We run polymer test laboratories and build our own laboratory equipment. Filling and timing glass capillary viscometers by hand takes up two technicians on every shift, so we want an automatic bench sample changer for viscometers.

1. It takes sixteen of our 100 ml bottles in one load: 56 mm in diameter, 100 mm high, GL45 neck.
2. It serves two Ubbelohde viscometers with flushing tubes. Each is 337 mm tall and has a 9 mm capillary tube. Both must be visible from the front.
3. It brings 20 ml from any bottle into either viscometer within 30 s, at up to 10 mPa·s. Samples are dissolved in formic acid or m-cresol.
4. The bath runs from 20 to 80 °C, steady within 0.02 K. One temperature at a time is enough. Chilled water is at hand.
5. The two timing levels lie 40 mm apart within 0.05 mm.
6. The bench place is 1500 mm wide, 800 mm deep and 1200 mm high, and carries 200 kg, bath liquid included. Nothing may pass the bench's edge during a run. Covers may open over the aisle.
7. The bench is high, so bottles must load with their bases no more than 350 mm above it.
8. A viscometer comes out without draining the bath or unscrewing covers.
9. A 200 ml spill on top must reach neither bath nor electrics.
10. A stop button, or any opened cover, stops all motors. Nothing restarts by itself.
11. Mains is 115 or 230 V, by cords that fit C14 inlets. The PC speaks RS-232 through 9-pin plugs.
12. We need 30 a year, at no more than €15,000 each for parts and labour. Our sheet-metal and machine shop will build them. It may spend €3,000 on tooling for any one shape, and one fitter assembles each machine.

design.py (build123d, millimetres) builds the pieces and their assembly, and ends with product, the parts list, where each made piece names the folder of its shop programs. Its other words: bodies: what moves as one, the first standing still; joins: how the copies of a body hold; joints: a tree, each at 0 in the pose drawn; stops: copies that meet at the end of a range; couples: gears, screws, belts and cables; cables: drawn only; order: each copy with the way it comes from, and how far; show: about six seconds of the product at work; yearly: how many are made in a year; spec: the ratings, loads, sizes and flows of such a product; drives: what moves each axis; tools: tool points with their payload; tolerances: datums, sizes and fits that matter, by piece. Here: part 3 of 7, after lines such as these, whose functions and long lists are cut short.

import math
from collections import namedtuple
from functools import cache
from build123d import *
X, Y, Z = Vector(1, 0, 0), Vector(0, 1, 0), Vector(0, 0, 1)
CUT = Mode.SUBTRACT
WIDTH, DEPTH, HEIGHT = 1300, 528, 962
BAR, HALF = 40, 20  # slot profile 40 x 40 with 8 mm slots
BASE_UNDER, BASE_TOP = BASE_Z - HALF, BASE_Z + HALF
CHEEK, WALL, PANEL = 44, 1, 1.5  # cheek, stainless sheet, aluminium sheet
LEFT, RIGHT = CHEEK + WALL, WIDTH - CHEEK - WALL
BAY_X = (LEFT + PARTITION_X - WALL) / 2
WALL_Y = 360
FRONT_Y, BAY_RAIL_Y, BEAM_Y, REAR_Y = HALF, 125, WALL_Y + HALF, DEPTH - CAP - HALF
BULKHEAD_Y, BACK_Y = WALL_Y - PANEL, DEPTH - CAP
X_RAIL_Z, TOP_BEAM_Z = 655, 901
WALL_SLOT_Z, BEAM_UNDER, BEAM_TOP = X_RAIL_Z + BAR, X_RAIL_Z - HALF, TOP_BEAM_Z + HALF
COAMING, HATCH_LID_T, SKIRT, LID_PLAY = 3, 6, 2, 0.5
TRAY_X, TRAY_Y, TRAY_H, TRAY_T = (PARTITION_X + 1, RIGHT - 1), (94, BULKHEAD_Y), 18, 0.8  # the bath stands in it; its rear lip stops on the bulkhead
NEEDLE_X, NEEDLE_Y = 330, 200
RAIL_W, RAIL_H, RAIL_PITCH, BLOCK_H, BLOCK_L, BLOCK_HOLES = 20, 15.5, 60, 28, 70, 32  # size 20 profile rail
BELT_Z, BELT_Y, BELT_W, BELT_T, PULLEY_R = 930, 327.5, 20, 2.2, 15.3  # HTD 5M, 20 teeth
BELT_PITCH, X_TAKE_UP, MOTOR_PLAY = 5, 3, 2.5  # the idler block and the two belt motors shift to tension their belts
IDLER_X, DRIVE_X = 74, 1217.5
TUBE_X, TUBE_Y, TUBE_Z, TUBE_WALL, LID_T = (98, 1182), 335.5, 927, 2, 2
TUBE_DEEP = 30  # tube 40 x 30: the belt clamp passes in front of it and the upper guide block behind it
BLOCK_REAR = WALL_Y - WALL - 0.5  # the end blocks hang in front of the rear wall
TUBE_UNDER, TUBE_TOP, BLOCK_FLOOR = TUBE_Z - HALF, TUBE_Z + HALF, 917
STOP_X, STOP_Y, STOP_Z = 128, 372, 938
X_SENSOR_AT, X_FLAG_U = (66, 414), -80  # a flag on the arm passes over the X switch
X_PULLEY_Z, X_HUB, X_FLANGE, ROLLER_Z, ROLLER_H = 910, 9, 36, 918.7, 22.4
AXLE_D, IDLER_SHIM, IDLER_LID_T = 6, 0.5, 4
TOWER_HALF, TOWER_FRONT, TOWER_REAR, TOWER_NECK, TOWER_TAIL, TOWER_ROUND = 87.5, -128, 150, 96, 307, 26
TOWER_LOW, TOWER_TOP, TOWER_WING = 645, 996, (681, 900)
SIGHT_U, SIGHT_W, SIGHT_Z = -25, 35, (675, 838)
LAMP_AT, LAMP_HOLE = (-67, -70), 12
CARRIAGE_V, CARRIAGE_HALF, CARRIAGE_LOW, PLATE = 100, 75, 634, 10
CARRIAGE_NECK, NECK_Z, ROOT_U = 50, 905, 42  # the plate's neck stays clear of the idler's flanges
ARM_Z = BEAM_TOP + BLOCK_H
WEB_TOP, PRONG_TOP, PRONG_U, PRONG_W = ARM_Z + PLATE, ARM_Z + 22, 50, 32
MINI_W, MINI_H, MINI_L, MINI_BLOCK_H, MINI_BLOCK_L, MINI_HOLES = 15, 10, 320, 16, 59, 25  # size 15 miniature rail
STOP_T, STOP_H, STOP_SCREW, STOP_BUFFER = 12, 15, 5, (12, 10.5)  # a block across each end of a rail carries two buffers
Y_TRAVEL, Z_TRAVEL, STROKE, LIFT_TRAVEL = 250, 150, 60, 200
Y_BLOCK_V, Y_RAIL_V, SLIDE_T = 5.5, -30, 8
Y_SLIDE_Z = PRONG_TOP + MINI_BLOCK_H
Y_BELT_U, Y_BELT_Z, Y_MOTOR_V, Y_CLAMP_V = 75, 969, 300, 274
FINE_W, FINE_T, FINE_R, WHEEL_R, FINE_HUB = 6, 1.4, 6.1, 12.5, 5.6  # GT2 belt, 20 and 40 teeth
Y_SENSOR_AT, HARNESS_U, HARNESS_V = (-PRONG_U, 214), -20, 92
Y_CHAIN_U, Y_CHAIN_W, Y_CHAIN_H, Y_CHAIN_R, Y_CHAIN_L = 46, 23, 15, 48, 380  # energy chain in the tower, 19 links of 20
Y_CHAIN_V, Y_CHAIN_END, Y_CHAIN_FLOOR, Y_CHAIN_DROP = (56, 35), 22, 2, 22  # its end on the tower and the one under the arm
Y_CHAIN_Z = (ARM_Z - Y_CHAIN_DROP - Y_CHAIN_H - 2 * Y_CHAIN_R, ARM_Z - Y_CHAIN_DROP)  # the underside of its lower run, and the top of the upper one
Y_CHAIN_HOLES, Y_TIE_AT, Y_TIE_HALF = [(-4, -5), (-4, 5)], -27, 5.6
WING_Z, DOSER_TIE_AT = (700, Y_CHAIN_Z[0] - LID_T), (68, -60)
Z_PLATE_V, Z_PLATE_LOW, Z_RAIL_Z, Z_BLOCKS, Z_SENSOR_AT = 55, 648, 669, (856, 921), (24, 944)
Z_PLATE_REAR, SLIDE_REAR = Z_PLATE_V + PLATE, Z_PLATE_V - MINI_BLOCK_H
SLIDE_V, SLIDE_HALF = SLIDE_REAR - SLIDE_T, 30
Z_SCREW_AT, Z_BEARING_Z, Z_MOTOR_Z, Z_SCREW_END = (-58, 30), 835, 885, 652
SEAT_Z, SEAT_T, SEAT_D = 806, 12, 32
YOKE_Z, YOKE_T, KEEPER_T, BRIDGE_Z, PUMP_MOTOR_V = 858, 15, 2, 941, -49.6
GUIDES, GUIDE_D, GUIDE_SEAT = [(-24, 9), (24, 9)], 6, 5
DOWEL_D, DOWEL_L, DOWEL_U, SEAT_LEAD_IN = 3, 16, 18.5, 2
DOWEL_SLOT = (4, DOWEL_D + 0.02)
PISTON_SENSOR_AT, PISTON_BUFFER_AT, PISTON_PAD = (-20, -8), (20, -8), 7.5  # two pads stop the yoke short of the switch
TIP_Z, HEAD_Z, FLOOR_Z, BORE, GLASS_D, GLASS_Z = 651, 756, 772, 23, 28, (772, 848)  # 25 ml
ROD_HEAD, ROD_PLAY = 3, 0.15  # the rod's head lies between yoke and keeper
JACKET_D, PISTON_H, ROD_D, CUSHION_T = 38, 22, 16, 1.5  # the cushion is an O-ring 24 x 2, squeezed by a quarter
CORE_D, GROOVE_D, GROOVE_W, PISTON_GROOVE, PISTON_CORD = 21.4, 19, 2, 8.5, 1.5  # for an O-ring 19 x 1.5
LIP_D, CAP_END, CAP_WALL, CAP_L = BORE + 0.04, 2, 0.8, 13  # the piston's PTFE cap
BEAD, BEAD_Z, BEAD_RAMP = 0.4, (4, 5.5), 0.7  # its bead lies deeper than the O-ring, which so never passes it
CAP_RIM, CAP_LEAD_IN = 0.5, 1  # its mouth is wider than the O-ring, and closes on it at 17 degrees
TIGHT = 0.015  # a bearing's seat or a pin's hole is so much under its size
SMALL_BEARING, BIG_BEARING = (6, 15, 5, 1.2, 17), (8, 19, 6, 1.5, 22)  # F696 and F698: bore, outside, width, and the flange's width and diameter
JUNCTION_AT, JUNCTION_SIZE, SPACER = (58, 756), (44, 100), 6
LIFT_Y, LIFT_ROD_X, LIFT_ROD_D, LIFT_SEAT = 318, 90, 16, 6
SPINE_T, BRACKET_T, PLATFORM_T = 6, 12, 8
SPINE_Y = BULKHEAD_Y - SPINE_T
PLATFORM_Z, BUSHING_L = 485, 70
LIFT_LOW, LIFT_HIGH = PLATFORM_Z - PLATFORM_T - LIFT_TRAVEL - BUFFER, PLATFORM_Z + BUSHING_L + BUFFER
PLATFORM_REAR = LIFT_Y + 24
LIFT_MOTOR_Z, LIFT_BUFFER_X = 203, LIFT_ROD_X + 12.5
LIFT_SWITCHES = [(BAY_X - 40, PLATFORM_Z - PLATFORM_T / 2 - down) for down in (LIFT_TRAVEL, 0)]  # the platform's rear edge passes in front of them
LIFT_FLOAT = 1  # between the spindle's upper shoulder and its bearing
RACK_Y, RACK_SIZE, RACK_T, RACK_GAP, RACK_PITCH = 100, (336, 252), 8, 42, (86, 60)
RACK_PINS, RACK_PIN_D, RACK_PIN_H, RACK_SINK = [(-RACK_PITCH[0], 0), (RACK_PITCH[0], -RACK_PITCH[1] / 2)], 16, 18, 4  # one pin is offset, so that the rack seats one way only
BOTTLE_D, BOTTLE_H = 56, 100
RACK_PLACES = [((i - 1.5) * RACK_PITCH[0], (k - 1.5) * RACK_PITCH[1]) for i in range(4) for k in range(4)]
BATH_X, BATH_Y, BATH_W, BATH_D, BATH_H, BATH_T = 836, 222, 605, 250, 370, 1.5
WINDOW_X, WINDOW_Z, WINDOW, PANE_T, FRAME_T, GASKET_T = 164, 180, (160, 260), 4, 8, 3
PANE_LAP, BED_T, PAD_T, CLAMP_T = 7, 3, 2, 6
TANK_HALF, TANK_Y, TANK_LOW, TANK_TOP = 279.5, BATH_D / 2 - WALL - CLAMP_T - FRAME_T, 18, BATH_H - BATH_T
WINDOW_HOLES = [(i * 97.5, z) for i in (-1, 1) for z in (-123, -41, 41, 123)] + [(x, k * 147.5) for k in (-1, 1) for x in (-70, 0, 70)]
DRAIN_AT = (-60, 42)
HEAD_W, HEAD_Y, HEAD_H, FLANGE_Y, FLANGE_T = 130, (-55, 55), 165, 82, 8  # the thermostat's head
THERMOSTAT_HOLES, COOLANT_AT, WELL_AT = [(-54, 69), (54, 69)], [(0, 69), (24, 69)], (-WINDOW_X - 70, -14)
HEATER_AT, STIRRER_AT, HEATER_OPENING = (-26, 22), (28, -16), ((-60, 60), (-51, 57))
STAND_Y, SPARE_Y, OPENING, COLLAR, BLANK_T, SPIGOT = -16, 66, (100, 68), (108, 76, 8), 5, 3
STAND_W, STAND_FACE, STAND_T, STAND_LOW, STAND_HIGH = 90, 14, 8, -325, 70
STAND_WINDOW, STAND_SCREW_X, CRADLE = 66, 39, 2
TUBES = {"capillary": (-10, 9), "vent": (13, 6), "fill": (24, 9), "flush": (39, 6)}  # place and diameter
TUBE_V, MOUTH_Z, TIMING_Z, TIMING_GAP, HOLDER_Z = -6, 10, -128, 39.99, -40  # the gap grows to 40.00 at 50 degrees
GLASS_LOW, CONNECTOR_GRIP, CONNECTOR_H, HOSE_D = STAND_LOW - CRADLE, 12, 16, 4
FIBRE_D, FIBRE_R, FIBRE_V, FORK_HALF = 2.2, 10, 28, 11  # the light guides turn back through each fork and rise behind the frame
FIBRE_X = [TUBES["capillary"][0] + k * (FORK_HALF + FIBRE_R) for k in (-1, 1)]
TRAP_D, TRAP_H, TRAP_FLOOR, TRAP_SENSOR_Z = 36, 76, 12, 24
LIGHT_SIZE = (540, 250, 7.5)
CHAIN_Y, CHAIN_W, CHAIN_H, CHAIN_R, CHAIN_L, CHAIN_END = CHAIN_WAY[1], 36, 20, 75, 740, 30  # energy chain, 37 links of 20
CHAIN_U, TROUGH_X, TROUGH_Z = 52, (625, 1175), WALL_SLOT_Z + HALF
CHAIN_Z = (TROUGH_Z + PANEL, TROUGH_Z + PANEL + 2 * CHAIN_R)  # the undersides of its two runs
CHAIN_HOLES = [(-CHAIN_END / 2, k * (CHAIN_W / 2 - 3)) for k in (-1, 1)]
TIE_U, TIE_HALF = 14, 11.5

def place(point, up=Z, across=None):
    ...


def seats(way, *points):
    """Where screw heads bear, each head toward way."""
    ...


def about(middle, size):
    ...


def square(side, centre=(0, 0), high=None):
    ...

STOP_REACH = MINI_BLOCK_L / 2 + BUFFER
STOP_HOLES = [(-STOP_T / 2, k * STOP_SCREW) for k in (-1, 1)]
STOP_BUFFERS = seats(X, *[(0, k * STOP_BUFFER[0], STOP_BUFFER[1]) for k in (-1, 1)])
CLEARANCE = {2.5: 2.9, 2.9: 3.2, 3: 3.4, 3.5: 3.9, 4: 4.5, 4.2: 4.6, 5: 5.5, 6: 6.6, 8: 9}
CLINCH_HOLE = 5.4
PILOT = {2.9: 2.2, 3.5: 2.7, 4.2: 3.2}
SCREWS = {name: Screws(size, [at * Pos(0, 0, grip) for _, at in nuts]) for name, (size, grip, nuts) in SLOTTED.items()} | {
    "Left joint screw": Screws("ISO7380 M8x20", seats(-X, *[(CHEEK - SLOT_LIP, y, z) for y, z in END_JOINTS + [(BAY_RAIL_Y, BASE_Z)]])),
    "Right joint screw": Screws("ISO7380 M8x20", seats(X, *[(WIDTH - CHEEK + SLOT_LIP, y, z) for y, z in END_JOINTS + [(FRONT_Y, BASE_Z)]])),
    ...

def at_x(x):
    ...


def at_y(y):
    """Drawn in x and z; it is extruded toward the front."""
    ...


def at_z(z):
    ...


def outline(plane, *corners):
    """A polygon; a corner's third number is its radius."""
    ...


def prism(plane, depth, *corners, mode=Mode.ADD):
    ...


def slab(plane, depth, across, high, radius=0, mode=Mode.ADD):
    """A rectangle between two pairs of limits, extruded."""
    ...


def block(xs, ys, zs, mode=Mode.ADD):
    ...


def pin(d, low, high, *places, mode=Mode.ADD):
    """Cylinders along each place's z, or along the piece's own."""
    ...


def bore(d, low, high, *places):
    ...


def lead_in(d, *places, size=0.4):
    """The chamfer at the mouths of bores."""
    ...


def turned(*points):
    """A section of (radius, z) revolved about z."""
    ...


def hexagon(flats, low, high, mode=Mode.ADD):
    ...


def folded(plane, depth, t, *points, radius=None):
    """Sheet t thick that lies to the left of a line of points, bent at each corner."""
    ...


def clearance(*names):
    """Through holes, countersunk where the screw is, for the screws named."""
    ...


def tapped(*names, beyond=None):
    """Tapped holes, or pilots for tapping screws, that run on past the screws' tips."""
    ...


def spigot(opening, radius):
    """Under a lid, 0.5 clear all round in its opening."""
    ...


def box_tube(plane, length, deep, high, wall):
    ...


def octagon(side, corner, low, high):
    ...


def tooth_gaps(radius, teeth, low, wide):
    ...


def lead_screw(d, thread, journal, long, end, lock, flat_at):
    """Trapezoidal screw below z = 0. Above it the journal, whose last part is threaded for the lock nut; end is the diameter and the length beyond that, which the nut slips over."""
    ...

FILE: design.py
def make_lift_screw():
    return lead_screw(12, LIFT_HIGH - LIFT_LOW - 2 * BIG_BEARING[3] - LIFT_FLOAT, 8, 20.5, (6, 17), 8 + LIFT_FLOAT, (23, 37.5))


def make_fine_nut():
    with BuildPart() as part:
        turned((5.03, -11), (7, -11), (7, 0), (13, 0), (13, 4), (5.03, 4))
        bore(CLEARANCE[3], 0, 4, (0, -10), (0, 10))
    return part.part


def make_lift_nut():
    with BuildPart() as part:
        turned((6.03, 0), (19, 0), (19, 5), (10, 5), (10, 30), (6.03, 30))
        bore(CLEARANCE[4], 0, 5, (-14.5, 0), (14.5, 0))
    return part.part


def coupling(outside, long, lower, upper, thread, screws):
    relief = max(lower, upper) / 2 + 0.5
    with BuildPart() as part:
        turned((lower / 2, 0), (outside / 2, 0), (outside / 2, long), (upper / 2, long), (upper / 2, long / 2), (relief, long / 2), (relief, long / 2 - 2), (lower / 2, long / 2 - 2))
        for z in (-1.5, 1):
            revolve(outline(Plane.XZ, *[(outside / 2 + r, long / 2 + z + h) for r, h in ((-2, 0), (1, 0), (1, 0.5), (-2, 0.5))]), Axis.Z, mode=CUT)
        bore(thread, 0, outside, *seats(X, *[(0, 0, z) for z in screws]))
    return part.part


def make_z_coupling():
    return coupling(19, 23, 4, 5, 3, (4.5, 18.5))


def make_lift_coupling():
    return coupling(25, 28, 8, 6, 4, (5, 23))


def make_lift_rod():
    long = LIFT_HIGH - LIFT_LOW + 2 * LIFT_SEAT
    with BuildPart() as part:
        turned((3, 0), (7.5, 0), (8, 0.5), (8, long - 0.5), (7.5, long), (3, long), (3, long - 14), (0, long - 14), (0, 14), (3, 14))
    return part.part


def make_ball_bushing():
    with BuildPart() as part:
        octagon(37, 3, 0, 6)
        pin(28, 6, BUSHING_L)
        bore(LIFT_ROD_D + 0.05, 0, BUSHING_L)
        bore(CLEARANCE[4], 0, 6, *square(27))
    return part.part


def make_dowel(length, d=6):
    with BuildPart() as part:
        turned((0, 0), (0.4 * d, 0), (d / 2, 0.1 * d), (d / 2, length - 0.1 * d), (0.4 * d, length), (0, length))
    return part.part


# ---------------------------------------------------------------- X axis
def tongue(root, way):
    """An end block's tongue in the belt tube."""
    inside = TUBE_DEEP / 2 - TUBE_WALL
    half = [(-2, inside + 1, 0), (0, inside + 1, 0), (0, inside - 3.5, 3), (20, inside - 3.5, 3)]
    prism(at_z(TUBE_UNDER + TUBE_WALL), BLOCK_FLOOR - TUBE_UNDER - TUBE_WALL, *[(root + way * x, TUBE_Y + k * y, r) for k in (-1, 1) for x, y, r in half[::-k]])


def make_belt_tube():
    with BuildPart() as part:
        box_tube(Plane((TUBE_X[0], TUBE_Y, TUBE_Z), Y, X), TUBE_X[1] - TUBE_X[0], TUBE_DEEP, BAR, TUBE_WALL)
        clearance("Tube screw")
        bore(CLEARANCE[4] + X_TAKE_UP, -TUBE_WALL, 0, Pos(-X_TAKE_UP / 2) * SCREWS["Tube screw"].seats[0])
    return part.part


def make_drive_block():
    right, front, top = RIGHT - 1, BELT_Y - 29.5, TUBE_TOP - LID_T
    with BuildPart() as part:
        slab(at_z(TUBE_UNDER), top - TUBE_UNDER, (TUBE_X[1], right), (front, BLOCK_REAR))
        block((TUBE_X[1], right), (BLOCK_REAR, WALL_Y + BAR), (BEAM_TOP, top))
        tongue(TUBE_X[1], -1)
        slab(at_z(BLOCK_FLOOR), BAR, (TUBE_X[0], DRIVE_X + 19.6), about(BELT_Y, 39.2), 19.5, CUT)
        bore(38.2, TUBE_UNDER, BLOCK_FLOOR, (DRIVE_X, BELT_Y))
        clearance("X motor screw", "Drive block screw")
        tapped("Tube screw")
        bore(4, -10.5, 0, place((TUBE_X[1], STOP_Y, STOP_Z), -X))
    return part.part


def make_drive_lid():
    with BuildPart() as part:
        slab(at_z(TUBE_TOP - LID_T), LID_T, (TUBE_X[1], RIGHT - 1), (BELT_Y - 29.5, BLOCK_REAR), 1)
        clearance("X motor screw")
    return part.part


IDLER_CORNER = LEFT + 1 + X_TAKE_UP, BELT_Y - PULLEY_R - 1


def make_idler_block():
    left, front = IDLER_CORNER
    ear_x, ear_y = (at + 10 for at in X_SENSOR_AT)  # the ear that carries the X switch
    with BuildPart() as part:
        block((left, TUBE_X[0]), (front, BLOCK_REAR), (TUBE_UNDER, TUBE_TOP - IDLER_LID_T))
        prism(at_z(BEAM_TOP), TUBE_TOP - BEAM_TOP, (left, BLOCK_REAR), (TUBE_X[0], BLOCK_REAR), (TUBE_X[0], STOP_Y - 6, 6.5), (STOP_X, STOP_Y - 6), (STOP_X, WALL_Y + BAR),
              (ear_x, WALL_Y + BAR, 6.5), (ear_x, ear_y, 4), (left, ear_y, 4))
        tongue(TUBE_X[0], 1)
        slab(at_z(BLOCK_FLOOR), BAR, (IDLER_X - 19.5, STOP_X), (front - 20, BELT_Y + 21), 8, CUT)
        block((0, STOP_X - 10), (BLOCK_REAR, DEPTH), (BEAM_TOP + 6, HEIGHT), CUT)
        clearance("Idler block screw")
        tapped("Tube screw", "Idler lid screw")
        bore(AXLE_D - TIGHT, TUBE_UNDER, BLOCK_FLOOR, (IDLER_X, BELT_Y))
        lead_in(AXLE_D - TIGHT, (IDLER_X, BELT_Y, BLOCK_FLOOR), size=0.3)
        bore(4, -16, 0, place((STOP_X, STOP_Y, STOP_Z), X))
        bore(8, BEAM_TOP, TUBE_TOP, X_SENSOR_AT)
    return part.part


def make_idler_lid():
    """Carries the upper end of the idler's axle, and keeps fingers out of the nip."""
    left, front = IDLER_CORNER
    with BuildPart() as part:
        slab(at_z(TUBE_TOP - IDLER_LID_T), IDLER_LID_T, (left, TUBE_X[0] - 0.5), (front, BLOCK_REAR), 1)
        bore(AXLE_D, TUBE_TOP - IDLER_LID_T, TUBE_TOP, (IDLER_X, BELT_Y))
        clearance("Idler lid screw")
    return part.part


def make_idler_roller():
    """Toothed and flanged like the drive pulley, so that the belt lies as deep on it."""
    r, rim, top = (SMALL_BEARING[1] - TIGHT) / 2, X_FLANGE / 2, ROLLER_H - 0.5
    with BuildPart() as part:
        turned((r + 0.3, 0), (rim, 0), (rim, 0.5), (PULLEY_R, 0.5), (PULLEY_R, top), (rim, top), (rim, ROLLER_H), (r + 0.3, ROLLER_H), (r, ROLLER_H - 0.3), (r, 0.3))
        tooth_gaps(PULLEY_R, 20, 0.5, top - 0.5)
    return part.part


def make_carriage_plate():
    with BuildPart() as part:
        half = [(CARRIAGE_HALF, CARRIAGE_LOW, 2), (CARRIAGE_HALF, NECK_Z, 6), (CARRIAGE_NECK, NECK_Z, 8), (CARRIAGE_NECK, ARM_Z, 2)]
        prism(at_y(CARRIAGE_V + PLATE), PLATE, *half, *[(-u, z, r) for u, z, r in half[::-1]])
        slab(at_y(CARRIAGE_V + PLATE), PLATE, (-44, 56), (700, NECK_Z - 25), 12, CUT)
        clearance("Carriage screw", "X clamp screw")
        tapped("Arm root screw")
    return part.part


def make_carriage_spacer():
    rear = WALL_Y - BLOCK_H - NEEDLE_Y
    with BuildPart() as part:
        block(about(0, 132), (CARRIAGE_V + PLATE, rear), about(X_RAIL_Z, 42))
        clearance("Carriage screw")
    return part.part


def make_x_belt_clamp():
    front = CARRIAGE_V + PLATE
    with BuildPart() as part:
        block(about(0, 74), (front, front + 7), about(BELT_Z - 0.5, 38))
        block(about(0, 74), (front, front + BELT_T - 0.1), about(BELT_Z, BELT_W + 0.4), CUT)  # squeezes the belt's back by 0.1
        with BuildSketch(at_y(front + 2 * BELT_T)), Locations((0, BELT_Z)), GridLocations(BELT_PITCH, 0, 12, 1):
            SlotOverall(BELT_W + 3.7, 3.3, rotation=90)  # six HTD 5M teeth of each end
        extrude(amount=2 * BELT_T, mode=CUT)
        tapped("X clamp screw")
    return part.part


# ---------------------------------------------------------------- Y axis and tower
def motor_holes(screws, top):
    """Holes for a NEMA 17 flange, wide enough to shift it."""
    bore(22 + MOTOR_PLAY, -PLATE, 0, top)
    bore(3 + MOTOR_PLAY, -PLATE, 0, *SCREWS[screws].seats)


def make_arm():
    outer, inner, tip, edge = PRONG_U + PRONG_W / 2, PRONG_U - PRONG_W / 2, Y_BLOCK_V - MINI_BLOCK_L / 2, Y_BELT_U + 9
    with BuildPart() as part:
        prism(at_z(ARM_Z), PLATE, (-outer, tip), (-inner, tip), (-inner, 74, 7), (HARNESS_U - 7, 74, 2), (HARNESS_U - 7, 116, 6.5), (HARNESS_U + 7, 116, 6.5), (HARNESS_U + 7, 74, 2), (inner, 74, 7), (inner, tip), (edge, tip, 3),
              (edge, 262, 8), (Y_BELT_U + 22, 275, 4), (Y_BELT_U + 22, Y_MOTOR_V + 22, 4), (Y_BELT_U - 22, Y_MOTOR_V + 22, 4), (Y_BELT_U - 22, 226, 12),
              (X_FLAG_U, 226, 2), (X_FLAG_U, 202, 2), (-outer, 202, 6.5))
        for k in (-1, 1):
            block(about(k * PRONG_U, PRONG_W), (tip, 130), (WEB_TOP, PRONG_TOP))
        bore(10, 0, 15, *SCREWS["Arm root screw"].seats)
        motor_holes("Y motor screw", (Y_BELT_U, Y_MOTOR_V, WEB_TOP))
        clearance("Arm screw", "Arm root screw", "Y block screw")
        tapped("Chain bracket screw", "Upper Y chain screw")
        bore(4, ARM_Z, WEB_TOP, (Y_BELT_U, 0))
        bore(8, ARM_Z, WEB_TOP, Y_SENSOR_AT)
    return part.part


def make_chain_bracket():
    level = (CHAIN_Z[1] - LID_T, CHAIN_Z[1])
    with BuildPart() as part:
        folded(at_x(-10), CHAIN_U + 10, LID_T, (226, ARM_Z), (204, ARM_Z), (204, level[0]), (CHAIN_Y - NEEDLE_Y + 22, level[0]))
        bore(CLEARANCE[4], -5, 0, *SCREWS["Chain bracket screw"].seats)
        bore(8, *level, *[tuple(s.position)[:2] for s in SCREWS["Chain bracket screw"].seats])  # for the driver
        bore(5.5, *level, *[(TIE_U, v) for v in about(CHAIN_Y - NEEDLE_Y, 2 * TIE_HALF)])
        clearance("Moving chain screw")
    return part.part


def make_chain_trough():
    """The energy chain's lower run lies on it."""
    rear = CHAIN_Y + CHAIN_W / 2 + 6 + PANEL
    with BuildPart() as part:
        folded(at_x(TROUGH_X[0]), TROUGH_X[1] - TROUGH_X[0], PANEL, (BEAM_Y - 12, TROUGH_Z), (rear, TROUGH_Z), (rear, TROUGH_Z + 25))
        clearance("Trough screw", "Fixed chain screw")
    return part.part


def make_chain_end():
    """The links leave it toward +x."""
    with BuildPart() as part:
        block((-CHAIN_END, 0), about(0, CHAIN_W), (0, CHAIN_H))
        block((-CHAIN_END, 0), about(0, 25), (2.5, CHAIN_H), CUT)
        block((-8, 0), about(0, CHAIN_W), (CHAIN_H - 2.5, CHAIN_H))
        bore(3, 0, 11, *CHAIN_HOLES)
    return part.part


def make_cable_tie(reach, high, radius):
    """Round cables and the plate that they lie on, whose underside is z = 0; reach is from its middle to that of its band."""
    with BuildPart() as part:
        for more, mode in ((1.2, Mode.ADD), (0, CUT)):
            half, top = reach - 0.6 + more, high + more
            prism(at_x(-2.4), 4.8, (-half, -more, more), (half, -more, more), (half, top, radius + more), (-half, top, radius + more), mode=mode)
        block(about(0, 7), about(0, 6), (-5, -1.2))
    return part.part


def make_y_chain_end():
    """The links leave it toward +x, and the cable is tied to its tongue."""
    with BuildPart() as part:
        block((-Y_CHAIN_END, 0), about(0, Y_CHAIN_W), (0, Y_CHAIN_H))
        block((-Y_CHAIN_END, 0), about(0, 16), (Y_CHAIN_FLOOR, Y_CHAIN_H), CUT)
        block((Y_TIE_AT - 4, -Y_CHAIN_END), about(0, 2 * Y_TIE_HALF - 1.2), (0, Y_CHAIN_FLOOR))
        block((Y_TIE_AT - 7, Y_TIE_AT - 4), about(0, 16), (0, Y_CHAIN_FLOOR))
        bore(CLEARANCE[3], 0, Y_CHAIN_FLOOR, *Y_CHAIN_HOLES)
    return part.part


def make_y_chain_shelf():
    """The Y chain's lower run lies on it, and the cables of the doser and the lamp are tied under its ear."""
    (u, v), (left, right) = DOSER_TIE_AT, about(Y_CHAIN_U, Y_CHAIN_W + 1)
    with BuildPart() as part:
        prism(at_z(WING_Z[1]), LID_T, (left, Z_PLATE_REAR, 2), (left, v - 12, 3), (u + 12, v - 12, 3), (u + 12, v + 12, 3), (right, v + 12, 3), (right, Z_PLATE_REAR, 2))
        clearance("Lower Y chain screw")
        bore(5.5, WING_Z[1], Y_CHAIN_Z[0], *[(x, v) for x in about(u, 2 * Y_TIE_HALF)])
    return part.part


def make_stop_block():
    """Its two buffers stand out of the face x = 0, one on each side of the rail, and meet the guide block's end squarely."""
    with BuildPart() as part:
        slab(at_z(0), STOP_H, (-STOP_T, 0), about(0, PRONG_W), 1)
        bore(4, 0, STOP_H, *STOP_HOLES)
        bore(3, -STOP_T, 0, *STOP_BUFFERS)
    return part.part

def make_y_slide():
    with BuildPart() as part:
        slab(at_z(Y_SLIDE_Z), SLIDE_T, about(0, 2 * TOWER_HALF - 5), (Y_BLOCK_V - STOP_REACH - STOP_T - 2, TOWER_TAIL - 1), 4)
        for low, high in ((-28, 40), (82, 180), (195, 290)):
            slab(at_z(Y_SLIDE_Z), SLIDE_T, about(0, 68), (low, high), 8, CUT)
        clearance("Y rail screw", "Y stop screw", "Z plate screw", "Y hanger screw")
    return part.part


def make_y_belt_hanger():
    with BuildPart() as part:
        block((Y_BELT_U - 4, Y_BELT_U + FINE_R), about(Y_CLAMP_V, 24), (Y_BELT_Z - 5, Y_SLIDE_Z))
        tapped("Y hanger screw", "Y clamp screw", beyond=3.5)
    return part.part


def make_y_belt_clamp():
    face = Y_BELT_U + FINE_R
    with BuildPart() as part:
        block((face, face + 4), about(Y_CLAMP_V, 24), (Y_BELT_Z - 4, Y_BELT_Z + 14))
        block((face, face + FINE_T - 0.2), about(Y_CLAMP_V, 24), (Y_BELT_Z - 4, Y_BELT_Z + 3.4), CUT)  # squeezes the belt by 0.2
        clearance("Y clamp screw")
    return part.part


def make_z_plate():
    spine, low = PRONG_U - PRONG_W / 2 - 2, Z_PLATE_LOW
    with BuildPart() as part:
        prism(at_y(Z_PLATE_REAR), PLATE, (-20, low, 3), (20, low, 3), (spine, 690, 8), (spine, WING_Z[0], 8), (82, WING_Z[0], 4), (82, WING_Z[1], 4),
              (spine - 7, WING_Z[1], 6.5), (spine - 7, WING_Z[1] + 14, 6.5), (spine, WING_Z[1] + 14), (spine, Y_SLIDE_Z), (-spine, Y_SLIDE_Z), (-spine, 892, 8), (-82, 892, 4), (-82, 828, 4), (-spine, 828, 8), (-spine, 690, 8))
        slab(at_y(Z_PLATE_REAR), PLATE, (36, 72), about(JUNCTION_AT[1], 68), 8, CUT)
        clearance("Z rail screw", "Z stop screw", "Z bearing screw", "Z mount screw")
        tapped("Z plate screw", "Lower Y chain screw")
        tapped("Tower back screw", "Junction screw", beyond=PLATE)
        bore(8, -PLATE, 0, place((Z_SENSOR_AT[0], Z_PLATE_REAR, Z_SENSOR_AT[1]), Y))
    return part.part


def make_tower_back():
    half, (low, high) = TOWER_HALF - WALL, (TOWER_WING[0] + 2, TOWER_WING[1] - 2)
    with BuildPart() as part:
        folded(at_z(low), high - low, PANEL, (-half, TOWER_REAR - 2), (-half, Z_PLATE_REAR), (half, Z_PLATE_REAR), (half, TOWER_REAR - 2))
        slab(at_y(Z_PLATE_REAR + PANEL), PANEL, about(Y_CHAIN_U, 28), (JUNCTION_AT[1] - 10, Y_CHAIN_Z[0] + Y_CHAIN_H + 4), 3, CUT)  # for the Y chain's end and its cable
        clearance("Tower back screw")
        bore(CLINCH_HOLE, -5, 0, *SCREWS["Tower cover screw"].seats)
    return part.part


def make_tower_cover():
    top = TOWER_TOP - WALL
    with BuildPart() as part:
        folded(at_z(TOWER_LOW), top - TOWER_LOW, WALL, (-TOWER_HALF, TOWER_REAR), (-TOWER_HALF, TOWER_FRONT), (TOWER_HALF, TOWER_FRONT), (TOWER_HALF, TOWER_REAR), radius=TOWER_ROUND - WALL)
        slab(at_x(-100), 200, (TOWER_NECK, 200), (TOWER_WING[1], 1100), 2, CUT)
        slab(at_x(-100), 200, (TOWER_REAR - 12, 200), (600, TOWER_WING[0]), 2, CUT)
        with BuildSketch(at_y(TOWER_FRONT + WALL)), Locations((SIGHT_U, sum(SIGHT_Z) / 2)):
            SlotOverall(SIGHT_Z[1] - SIGHT_Z[0], SIGHT_W, rotation=90)
        extrude(amount=WALL, mode=CUT)
        clearance("Tower cover screw")
    return part.part


def make_sight_glass():
    """Keeps fingers out of the sight slot, and splashes in."""
    with BuildPart() as part:
        slab(at_y(TOWER_FRONT + WALL), -3, about(SIGHT_U, SIGHT_W + 15), about(sum(SIGHT_Z) / 2, 180), 4)
    return part.part


def make_tower_roof():
    with BuildPart() as part:
        prism(at_z(TOWER_TOP - WALL), WALL, (-TOWER_HALF, TOWER_FRONT, TOWER_ROUND), (TOWER_HALF, TOWER_FRONT, TOWER_ROUND), (TOWER_HALF, TOWER_TAIL, 3), (-TOWER_HALF, TOWER_TAIL, 3))
        bore(LAMP_HOLE + 0.2, TOWER_TOP - WALL, TOWER_TOP, LAMP_AT)
    return part.part


def make_lamp():
    with BuildPart() as part:
        turned((0, 15), (6.5, 15, 6), (6.5, 3), (8.5, 3), (8.5, 0), (LAMP_HOLE / 2, 0), (LAMP_HOLE / 2, -18), (0, -18))
    return part.part


# ---------------------------------------------------------------- Z axis and piston drive
def bearing_seat(size, low, high, at):
    bore(size[1] - TIGHT, low, high, at)
    lead_in(size[1] - TIGHT, place((*at, high)), place((*at, low), -Z), size=0.3)


def make_z_bearing_block():
    u, v = Z_SCREW_AT
    with BuildPart() as part:
        prism(at_z(Z_BEARING_Z), PLATE, (u - 20, Z_PLATE_V), (u - 20, v - 14, 8), (u + 20, v - 14, 8), (u + 20, Z_PLATE_V))
        bearing_seat(SMALL_BEARING, Z_BEARING_Z, Z_BEARING_Z + PLATE, Z_SCREW_AT)
        tapped("Z bearing screw")
    return part.part


def make_z_motor_mount():
    u, v = Z_SCREW_AT
    with BuildPart() as part:
        prism(at_z(Z_MOTOR_Z - PLATE), PLATE, (u - 21, Z_PLATE_V), (u - 21, v - 21, 4), (u + 21, v - 21, 4), (u + 21, Z_PLATE_V))
        bore(22.2, Z_MOTOR_Z - PLATE, Z_MOTOR_Z, Z_SCREW_AT)
        clearance("Z motor screw")
        tapped("Z mount screw")
    return part.part


# Two dowels each set seat and bridge on the slide, so that the guide rods stand in line: the left one in a reamed hole, the right one in a slot.
DOWELS = seats(-Y, *[(u, SLIDE_REAR, z) for z in (SEAT_Z + SEAT_T / 2, BRIDGE_Z + PLATE / 2) for u in (-DOWEL_U, DOWEL_U)])


def make_dosing_slide():
    with BuildPart() as part:
        slab(at_y(SLIDE_REAR), SLIDE_T, about(0, 2 * SLIDE_HALF), (SEAT_Z, BRIDGE_Z + PLATE), 1)
        clearance("Slide screw", "Seat screw", "Bridge screw")
        bore(DOWEL_D, 0, SLIDE_T, *DOWELS[::2])
        with BuildSketch(at_y(SLIDE_REAR)), Locations(*[(at.position.X, at.position.Z) for at in DOWELS[1::2]]):
            SlotOverall(*DOWEL_SLOT)
        extrude(amount=SLIDE_T, mode=CUT)
    return part.part


def make_seat():
    (u, v), top, mouth = Z_SCREW_AT, SEAT_Z + SEAT_T, SEAT_D + 0.2
    with BuildPart() as part:
        prism(at_z(SEAT_Z), SEAT_T, (SLIDE_HALF, SLIDE_V), (-SLIDE_HALF - 4, SLIDE_V, 4), (u + 14, v + 15, 4), (u - 15, v + 15, 6), (u - 15, v - 15, 6), (-SLIDE_HALF, -22, 4), (SLIDE_HALF, -22, 4))
        slab(at_z(SEAT_Z), SEAT_T, about(0, mouth), (-60, mouth / 2), mouth / 2 - 0.01, CUT)
        for z, way in ((SEAT_Z, 1), (top, -1)):  # the prongs' lead-in for the cylinder's groove
            prism(at_x(-50), 100, (-22, z), (SEAT_LEAD_IN - 22, z), (-22, z + way * SEAT_LEAD_IN), mode=CUT)
        bore(DOWEL_D - TIGHT, 0, DOWEL_L + 2, *DOWELS[:2])
        bore(14.1, SEAT_Z, top, Z_SCREW_AT)
        bore(GUIDE_D, top - GUIDE_SEAT, top, *GUIDES)
        tapped("Seat screw", "Seat lock screw")
        tapped("Z nut screw", beyond=SEAT_T)
    return part.part


def make_bridge():
    top = BRIDGE_Z + PLATE
    with BuildPart() as part:
        prism(at_z(BRIDGE_Z), PLATE, (SLIDE_HALF, SLIDE_V), (-SLIDE_HALF, SLIDE_V), (-SLIDE_HALF, -16, 6), (-22, -26, 8), (-22, PUMP_MOTOR_V - 22, 4), (22, PUMP_MOTOR_V - 22, 4), (22, -26, 8), (SLIDE_HALF, -16, 6))
        for k in (-1, 1):
            slab(at_z(BRIDGE_Z), -PISTON_PAD, about(k * (SLIDE_HALF - 2), 4), (-10, 2))
        bearing_seat(SMALL_BEARING, BRIDGE_Z, top, (0, 0))
        motor_holes("Piston motor screw", (0, PUMP_MOTOR_V, top))
        bore(GUIDE_D, BRIDGE_Z, BRIDGE_Z + GUIDE_SEAT, *GUIDES)
        bore(8, BRIDGE_Z, top, PISTON_SENSOR_AT)
        bore(3, BRIDGE_Z, top, PISTON_BUFFER_AT)
        tapped("Bridge screw")
        bore(DOWEL_D - TIGHT, 0, DOWEL_L + 2, *DOWELS[2:])
    return part.part


def make_yoke():
    top = YOKE_Z + YOKE_T
    with BuildPart() as part:
        slab(at_z(YOKE_Z), YOKE_T, about(0, 62), (-15, 17), 4)
        slab(at_z(YOKE_Z), ROD_HEAD + ROD_PLAY, about(0, 22.4), (-50, 11.2), 11.19, CUT)
        bore(14.1, YOKE_Z, top, (0, 0))
        bore(8, YOKE_Z, top, *GUIDES)
        lead_in(8, *seats(Z, *[(*at, top) for at in GUIDES]), size=0.3)
        tapped("Piston nut screw", "Keeper screw")
    return part.part


def make_keeper():
    with BuildPart() as part:
        slab(at_z(YOKE_Z - KEEPER_T), KEEPER_T, about(0, 40), (-15, 15), 2)
        slab(at_z(YOKE_Z - KEEPER_T), KEEPER_T, about(0, ROD_D + 0.4), (-50, ROD_D / 2 + 0.2), ROD_D / 2 + 0.19, CUT)
        clearance("Keeper screw")
    return part.part


ROD_L = YOKE_Z + ROD_HEAD - FLOOR_Z - PISTON_H
JACKET_Z = HEAD_Z + 4
JACKET_LIP = GLASS_Z[1] + CUSHION_T - JACKET_Z
JACKET_L = JACKET_LIP + 3


def make_piston_rod():
    r = ROD_D / 2
    with BuildPart() as part:
        turned((0, -14), (2.4, -14), (3, -13.4), (3, -2), (2.3, -2), (2.3, 0), (r, 0), (r, ROD_L - ROD_HEAD), (10, ROD_L - ROD_HEAD), (11, ROD_L - 2), (11, ROD_L - 1), (10, ROD_L), (5.5, ROD_L), (5.5, ROD_L - STROKE - 3), (0, ROD_L - STROKE - 3))
    return part.part


def make_piston():
    """A PTFE cap, the only part of the piston that is wetted. The O-ring inside it presses its thin skirt on the glass, and its bead snaps into the core."""
    r, inside = LIP_D / 2, LIP_D / 2 - CAP_WALL
    with BuildPart() as part:
        turned((0, 0), (r - 0.3, 0), (r, 0.3), (r, CAP_L), (r - CAP_RIM, CAP_L), (inside, CAP_L - CAP_LEAD_IN), (inside, BEAD_Z[1]), (inside - BEAD, BEAD_Z[1] - BEAD_RAMP),
               (inside - BEAD, BEAD_Z[0]), (inside, BEAD_Z[0]), (inside, CAP_END), (0, CAP_END))
    return part.part


def make_piston_core():
    r, (low, high), catch, land = CORE_D / 2, about(PISTON_GROOVE, GROOVE_W), BEAD_Z[0] - 0.05, BEAD_Z[1] + 0.2
    with BuildPart() as part:
        turned((0, CAP_END), (r - 0.6, CAP_END), (r, CAP_END + 0.6), (r, catch), (r - BEAD, catch), (r - BEAD, land), (r, land), (r, low), (GROOVE_D / 2, low), (GROOVE_D / 2, high), (r, high),
               (r, PISTON_H), (3, PISTON_H), (3, PISTON_H - 17.5), (0, PISTON_H - 17.5))
    return part.part


def make_cylinder_head():
    """The jacket is screwed down on its flange. The cushion then presses the glass on a raised land that begins at the bore's edge, so no groove is wetted."""
    flange, floor, land = JACKET_Z - HEAD_Z, FLOOR_Z - HEAD_Z, BORE / 2 + 1
    with BuildPart() as part:
        turned((3, 0), (JACKET_D / 2 - 0.5, 0), (JACKET_D / 2, 0.5), (JACKET_D / 2, flange), (15.2, flange), (15.2, flange + 1.5), (16, flange + 1.5), (16, 10.4), (15.4, 11), (GLASS_D / 2, 11),
               (GLASS_D / 2, floor - 1), (GLASS_D / 2 - 0.5, floor - 0.5), (land, floor - 0.5), (land, floor), (1, floor), (1, 14), (3, 14))
    return part.part


def make_cylinder_jacket():
    r, groove, lip = JACKET_D / 2, SEAT_Z - JACKET_Z - 0.05, JACKET_LIP
    with BuildPart() as part:
        turned((16, 0), (r, 0), (r, groove), (SEAT_D / 2, groove), (SEAT_D / 2, groove + SEAT_T + 0.1), (r, groove + SEAT_T + 0.1), (r, JACKET_L - 0.5), (r - 0.5, JACKET_L), (12, JACKET_L), (12, lip),
               (GLASS_D / 2 + 0.1, lip), (GLASS_D / 2 + 0.1, 9), (16, 9))
        bore(12, 0, r, *seats(-Y, (0, 0, 19), (0, 0, 35)))
    return part.part


def make_needle():
    with BuildPart() as part:
        turned((1, TIP_Z - HEAD_Z), (1.2, TIP_Z - HEAD_Z), (1.6, TIP_Z - HEAD_Z + 2), (1.6, 0), (3, 0), (3, 12), (1, 12))
        hexagon(10, -7, 0)
        bore(2, -8, 1)
    return part.part


# ---------------------------------------------------------------- lift and rack
def make_lift_spine():
    half = [(14, BASE_TOP + 4, 4), (14, LIFT_MOTOR_Z - 22, 10), (32, LIFT_MOTOR_Z - 4, 4), (32, LIFT_LOW - 34, 10), (64, LIFT_LOW - 18, 4), (64, LIFT_LOW + 8, 4), (26, LIFT_LOW + 34, 12),
            (26, LIFT_HIGH - 34, 12), (64, LIFT_HIGH - 8, 4), (64, LIFT_HIGH + 18, 4), (14, LIFT_HIGH + 48, 4)]
    with BuildPart() as part:
        prism(at_y(BULKHEAD_Y), SPINE_T, *[(BAY_X + x, z, r) for x, z, r in half], *[(BAY_X - x, z, r) for x, z, r in half[::-1]])
        x, z = LIFT_SWITCHES[1]
        slab(at_y(BULKHEAD_Y), SPINE_T, (x - 12, BAY_X), about(z, 24), 4)
        bore(8, -SPINE_T, 0, *seats(Y, *[(x, BULKHEAD_Y, z) for x, z in LIFT_SWITCHES]))
        clearance("Spine screw", "Lift bracket screw", "Lift mount screw")
    return part.part


def make_lift_bracket():
    """The inner face is at z = 0; the upper copy is turned over."""
    rear, end = SPINE_Y - LIFT_Y, LIFT_ROD_X + 20
    with BuildPart() as part:
        prism(at_z(-BRACKET_T), BRACKET_T, (-62, rear), (-end, 12, 6), (-end, -16, 6), (end, -16, 6), (end, 12, 6), (62, rear))
        bearing_seat(BIG_BEARING, -BRACKET_T, 0, (0, 0))
        for k in (-1, 1):
            bore(LIFT_ROD_D, -LIFT_SEAT, 0, (k * LIFT_ROD_X, 0))
            lead_in(LIFT_ROD_D, (k * LIFT_ROD_X, 0), size=0.3)
            bore(CLEARANCE[6], -BRACKET_T, 0, (k * LIFT_ROD_X, 0))
            bore(3, -BRACKET_T, 0, (k * LIFT_BUFFER_X, 0))
            bore(5, -17, 0, place((k * 50, rear, -BRACKET_T / 2), Y))
    return part.part


def make_lift_motor_mount():
    with BuildPart() as part:
        prism(at_z(LIFT_MOTOR_Z), BRACKET_T, (BAY_X - 28, SPINE_Y), (BAY_X - 28, LIFT_Y - 22, 10), (BAY_X + 28, LIFT_Y - 22, 10), (BAY_X + 28, SPINE_Y))
        bore(22.2, LIFT_MOTOR_Z, LIFT_MOTOR_Z + BRACKET_T, (BAY_X, LIFT_Y))
        clearance("Lift motor screw")
        tapped("Lift mount screw")
    return part.part


def make_motor_shield():
    """Clamped on the lift motor's mount, it sheds drips clear of the motor."""
    top, low, front, half = LIFT_MOTOR_Z + BRACKET_T + TRAY_T, LIFT_MOTOR_Z - 45, LIFT_Y - 23 - TRAY_T, 29 + TRAY_T
    with BuildPart() as part:
        folded(at_x(BAY_X - 27), 54, TRAY_T, (SPINE_Y - 1, top), (front, top), (front, low))
        folded(at_y(SPINE_Y - 1), SPINE_Y - 1 - LIFT_Y + 22, TRAY_T, (BAY_X + half, low), (BAY_X + half, top), (BAY_X - half, top), (BAY_X - half, low))
        bore(9, top - TRAY_T, top, (BAY_X, LIFT_Y))
        clearance("Lift motor screw")
    return part.part


def make_platform():
    low, wide, narrow = PLATFORM_Z - PLATFORM_T, RACK_SIZE[0] / 2, LIFT_ROD_X + 22
    with BuildPart() as part:
        half = [(narrow, -18, 8), (wide, RACK_Y - 25, 8), (wide, RACK_Y + 25, 8), (narrow, 236, 12), (narrow, PLATFORM_REAR, 6)]
        prism(at_z(low), PLATFORM_T, *[(BAY_X + x, y, r) for x, y, r in half], *[(BAY_X - x, y, r) for x, y, r in half[::-1]])
        for ys in ((4, RACK_Y - 14), (RACK_Y + 14, 250)):
            slab(at_z(low), PLATFORM_T, about(BAY_X, 150), ys, 12, CUT)
        bore(LIFT_ROD_D + 1, low, PLATFORM_Z, (BAY_X - LIFT_ROD_X, LIFT_Y), (BAY_X + LIFT_ROD_X, LIFT_Y))
        bore(14, low, PLATFORM_Z, (BAY_X, LIFT_Y))
        bore(6, low, PLATFORM_Z, *[(BAY_X + x, RACK_Y + y) for x, y in RACK_PINS])
        tapped("Bushing screw", "Lift nut screw")
    return part.part


def rack_plate(low):
    slab(at_z(low), RACK_T, about(0, RACK_SIZE[0]), about(0, RACK_SIZE[1]), 12)
    clearance("Rack screw")


def make_rack_floor():
    with BuildPart() as part:
        rack_plate(0)
        bore(RACK_PIN_D + 0.5, 0, RACK_T, *RACK_PINS)
        lead_in(RACK_PIN_D + 0.5, *seats(-Z, *[(*at, 0) for at in RACK_PINS]), size=RACK_SINK)
    return part.part


def make_rack_pin():
    """Its cone and the floor's countersink draw the rack in from 11 aside."""
    stud, r = 6.03 / 2, RACK_PIN_D / 2
    with BuildPart() as part:
        turned((0, -PLATFORM_T), (stud - 0.5, -PLATFORM_T), (stud, 0.5 - PLATFORM_T), (stud, 0), (r, 0), (r, RACK_SINK + 2), (1, RACK_PIN_H), (0, RACK_PIN_H))
    return part.part


def make_rack_top():
    with BuildPart() as part:
        rack_plate(RACK_T + RACK_GAP)
        bore(BOTTLE_D + 1, 0, BOTTLE_H, *RACK_PLACES)
    return part.part


def make_rack_post():
    with BuildPart() as part:
        turned((2.5, 0), (7, 0), (7, RACK_GAP), (2.5, RACK_GAP), (2.5, RACK_GAP - 16), (0, RACK_GAP - 16), (0, 16), (2.5, 16))
    return part.part


def make_bottle():
    r = BOTTLE_D / 2
    with BuildPart() as part:
        turned((0, 0), (r, 0, 4), (r, 62, 14), (20, 76, 4), (20, BOTTLE_H), (16, BOTTLE_H), (16, 75, 4), (r - 2.2, 61, 12), (r - 2.2, 3, 2), (0, 3))
    return part.part


# ---------------------------------------------------------------- bath
def windows(plane, depth):
    for k in (-1, 1):
        slab(plane, depth, about(k * WINDOW_X, WINDOW[0]), about(WINDOW_Z, WINDOW[1]), 4, CUT)


TANK_SECTION = [(-TANK_HALF, TANK_TOP, 0), (-TANK_HALF, TANK_LOW, 2 * BATH_T), (TANK_HALF, TANK_LOW, 2 * BATH_T), (TANK_HALF, TANK_TOP, 0)]


def make_tank():
    with BuildPart() as part:
        folded(at_y(TANK_Y - BATH_T), 2 * (TANK_Y - BATH_T), BATH_T, *[corner[:2] for corner in TANK_SECTION])
        bore(14.3, -BATH_T, 0, place((TANK_HALF, *DRAIN_AT), X))
    return part.part


def make_tank_wall():
    with BuildPart() as part:
        prism(at_y(BATH_T - TANK_Y), BATH_T, *TANK_SECTION)
        windows(at_y(0), BATH_D)
    return part.part


def window_ring(t, outside, inside, radius):
    slab(at_z(0), t, about(0, WINDOW[0] + outside), about(0, WINDOW[1] + outside), 4)
    slab(at_z(0), t, about(0, WINDOW[0] + inside), about(0, WINDOW[1] + inside), radius, CUT)


def make_window_frame():
    with BuildPart() as part:
        window_ring(FRAME_T, 48, 20, 3)
        bore(4, 0, FRAME_T, *WINDOW_HOLES)
    return part.part


def make_window_gasket():
    with BuildPart() as part:
        window_ring(GASKET_T, 19.6, 2, 4)
    return part.part


def make_pane_bed():
    """Fills the room between the pane's edge and its frame."""
    with BuildPart() as part:
        window_ring(BED_T, 19.9, 2 * PANE_LAP, 4)
    return part.part


def make_pane_pad():
    """Keeps the clamp ring off the glass."""
    with BuildPart() as part:
        window_ring(PAD_T, 19.6, 2, 4)
    return part.part


def make_clamp_ring():
    """Screwed down on the frame, it presses the pane on its gasket evenly between the screws."""
    with BuildPart() as part:
        window_ring(CLAMP_T, 48, 0, 4)
        bore(CLEARANCE[4], 0, CLAMP_T, *WINDOW_HOLES)
    return part.part


def make_pane():
    with BuildPart() as part:
        slab(at_z(0), PANE_T, about(0, WINDOW[0] + 2 * PANE_LAP), about(0, WINDOW[1] + 2 * PANE_LAP), 4)
    return part.part


def make_bath_jacket():
    with BuildPart() as part:
        folded(at_z(0), TANK_TOP - BATH_T, WALL, (-BATH_W / 2, -0.5), (-BATH_W / 2, -BATH_D / 2), (BATH_W / 2, -BATH_D / 2), (BATH_W / 2, -0.5))
        windows(at_y(0), BATH_D)
        clearance("Window screw")
        bore(30, TANK_HALF, BATH_W, place((0, *DRAIN_AT), X))
    return part.part


def make_bath_lid():
    """It lies on the tank, its flanges round the jacket, and lifts off for cleaning once the stands and the thermostat are out."""
    long, half, low = BATH_W / 2 + LID_PLAY + BATH_T, BATH_D / 2 + LID_PLAY + BATH_T, BATH_H - 20
    with BuildPart() as part:
        folded(at_x(5 - long), 2 * long - 10, BATH_T, (half, low), (half, BATH_H), (-half, BATH_H), (-half, low))
        folded(at_y(half - 5), 2 * half - 10, BATH_T, (long, low), (long, BATH_H), (-long, BATH_H), (-long, low))
        for x in (-WINDOW_X, WINDOW_X):
            for y in (STAND_Y, SPARE_Y):
                slab(at_z(TANK_TOP), BATH_T, about(x, OPENING[0]), about(y, OPENING[1]), 2, CUT)
        slab(at_z(TANK_TOP), BATH_T, *HEATER_OPENING, 8, CUT)
        clearance("Trap screw")
        bore(CLINCH_HOLE, TANK_TOP, BATH_H, *THERMOSTAT_HOLES)
        bore(14.3, TANK_TOP, BATH_H, WELL_AT)
    return part.part


def make_drain_outlet():
    """A compression union for a 10 mm tube; its ferrule is not drawn."""
    with BuildPart() as part:
        turned((4, -12), (7, -12), (7, 0), (11, 0), (11, 4), (8, 4), (8, 28), (10, 28), (10, 44), (5, 44), (5, 30), (4, 30))
    return part.part


def make_drain_valve():
    """It is shut until a hose's plug is pushed into it from outside the cheek; its poppet and ferrule are not drawn."""
    with BuildPart() as part:
        turned((5, -26), (8.5, -26), (8.5, -12), (9, -12), (9, 0), (11.5, 0), (11.5, CHEEK - 1), (6, CHEEK - 1), (6, 20), (4, 20), (4, -12), (5, -12))
        hexagon(24, 0, 6)
        bore(8, -1, 7)
    return part.part


def make_thermometer_well():
    with BuildPart() as part:
        turned((4.5, -10), (7, -10), (7, 0), (10, 0), (10, 26), (5.5, 26), (4.5, 25))
    return part.part


def make_thermostat_head():
    """Two screws hold it from above. With its cord and hoses pulled off, it lifts straight out through its hatch."""
    front, rear = HEAD_Y
    with BuildPart() as part:
        slab(at_z(0), FLANGE_T, about(0, HEAD_W), (front, FLANGE_Y), 6)
        prism(at_x(-HEAD_W / 2), HEAD_W, (front, FLANGE_T), (rear, FLANGE_T), (rear, HEAD_H, 4), (front + 15, HEAD_H, 4), (front, HEAD_H - 25, 4))
        block(about(2, 64), (front, front + 1), (78, 128), CUT)
        bore(14, -1, 0, *seats(-Y, (53, front, 122), (53, front, 88)))
        bore(CLEARANCE[4], 0, FLANGE_T, *THERMOSTAT_HOLES)
        pin(15, FLANGE_T, 28, *COOLANT_AT)  # the cooling coil's unions, for 8 mm hoses
        bore(8, 16, 28, *COOLANT_AT)
    return part.part


def make_thermostat_heater():
    (hx, hy), (sx, sy) = HEATER_AT, STIRRER_AT
    with BuildPart() as part:
        slab(at_z(-4), 4, *[(low + LID_PLAY, high - LID_PLAY) for low, high in HEATER_OPENING], 8)
        pin(12, -170, -4, STIRRER_AT)
        pin(54, -200, -170, STIRRER_AT)
        pin(5, -180, -4, (hx, -36))
        pin(8, -236, -4, (hx, hy - 29), (hx, hy + 29))
        with Locations(*[(hx, hy, -188 - 10 * k) for k in range(5)]):
            Torus(29, 3)
        pin(7, -160, -4, (sx, sy - 26), (sx, sy + 26))  # the cooling coil, round the pump's shaft
        with Locations(*[(sx, sy, -156 + 9 * k) for k in range(6)]):
            Torus(26, 3)
    return part.part


def make_blank_lid():
    with BuildPart() as part:
        slab(at_z(0), BLANK_T, about(0, COLLAR[0]), about(0, COLLAR[1]), 6)
        spigot(OPENING, 3)
        clearance("Handle screw")
    return part.part


def make_bow_handle():
    with BuildPart() as part:
        prism(at_y(6), 12, (-36, 0), (-24, 0), (-24, 16, 6), (24, 16, 6), (24, 0), (36, 0), (36, 23, 10), (-36, 23, 10))
        bore(4, 0, 10, (-30, 0), (30, 0))
    return part.part


def make_trap_holder():
    r = TRAP_D / 2
    with BuildPart() as part:
        turned((0, 0), (r + 7, 0), (r + 7, 40), (r + 1, 40), (r + 0.5, 39.5), (r + 0.5, TRAP_FLOOR), (0, TRAP_FLOOR))
        bore(PILOT[3.5], 0, 9.5)
        bore(8, 0, TRAP_D, place((0, 0, TRAP_SENSOR_Z), Y))
    return part.part


def make_trap_bottle():
    """With its screw cap, which has two unions for 4 mm hoses."""
    r, neck = TRAP_D / 2, TRAP_H - 16
    with BuildPart() as part:
        turned((0, 0), (r, 0, 3), (r, neck - 4, 3), (14, neck), (16, neck), (16, TRAP_H, 1), (0, TRAP_H), (0, TRAP_H - 3), (12, TRAP_H - 3), (12, neck - 1), (r - 2, neck - 5), (r - 2, 2), (0, 2))
        pin(10, TRAP_H, TRAP_H + 10, (-7, 0), (7, 0))
        bore(HOSE_D, TRAP_H - 3, TRAP_H + 10, (-7, 0), (7, 0))
    return part.part


def make_backlight():
    with BuildPart() as part:
        slab(at_y(0), LIGHT_SIZE[2], about(0, LIGHT_SIZE[0]), about(0, LIGHT_SIZE[1]), 3)
        bore(4, -6, 0, *seats(Y, *[(x, 0, z) for x, z in square(500, high=220)]))
    return part.part


# ---------------------------------------------------------------- optical stands
BEND_X = (TUBES["capillary"][0] + TUBES["fill"][0]) / 2
LOOP_X = (BEND_X + TUBES["flush"][0]) / 2


def make_stand_frame():
    rear = at_y(STAND_FACE + STAND_T)
    with BuildPart() as part:
        slab(rear, STAND_T, about(0, STAND_W), (STAND_LOW, STAND_HIGH))
        slab(rear, STAND_T, about(0, STAND_WINDOW), (STAND_LOW + 16, -14), 8, CUT)
        slab(rear, STAND_T, about(0, STAND_WINDOW), (18, STAND_HIGH - 14), 8, CUT)
        clearance("Holder screw", "Fork screw")
        tapped("Stand foot screw", "Stand head screw", "Collar screw")
    return part.part


def make_stand_foot():
    with BuildPart() as part:
        slab(at_z(STAND_LOW - PLATE), PLATE, about(0, STAND_W), (-26, STAND_FACE + STAND_T + 4), 4)
        slab(at_z(GLASS_LOW), CRADLE, about(LOOP_X, 26), about(TUBE_V, 6.6), 3.2, CUT)  # the viscometer's lowest bend stands in it
        clearance("Stand foot screw")
    return part.part


def make_stand_collar():
    """Open to the front, where the viscometer comes out."""
    with BuildPart() as part:
        slab(at_z(0), COLLAR[2], about(0, COLLAR[0]), about(0, COLLAR[1]), 3)
        spigot(OPENING, 2)
        slab(at_z(-SPIGOT), COLLAR[2] + SPIGOT, about(0, STAND_W + 4), (-COLLAR[1], STAND_FACE + STAND_T), 2, CUT)
        bore(6, -SPIGOT, COLLAR[2], *[(x, FIBRE_V) for x in FIBRE_X])
        clearance("Collar screw")
    return part.part


def make_tube_holder():
    """The capillary tube snaps in between its two fingers; the other tubes stand free."""
    (x, d), half, root, tip = TUBES["capillary"], STAND_W / 2, STAND_FACE - 5, TUBE_V - 7
    throat, ear = d / 2 - 0.7, STAND_WINDOW / 2
    finger = [(throat + 3, root, 3.1), (throat + 3, tip, 1), (throat + 1.2, tip, 0), (throat, tip + 2.4, 0), (throat, root, 3.1)]
    with BuildPart() as part:
        prism(at_z(HOLDER_Z), 8, (-half, STAND_FACE), (-half, 2, 2), (-ear, 2, 2), (-ear, root, 3.1), *[(x - u, v, r) for u, v, r in finger], *[(x + u, v, r) for u, v, r in finger[::-1]],
              (ear, root, 3.1), (ear, 2, 2), (half, 2, 2), (half, STAND_FACE))
        bore(d, HOLDER_Z, 0, (x, TUBE_V))
        tapped("Holder screw")
    return part.part
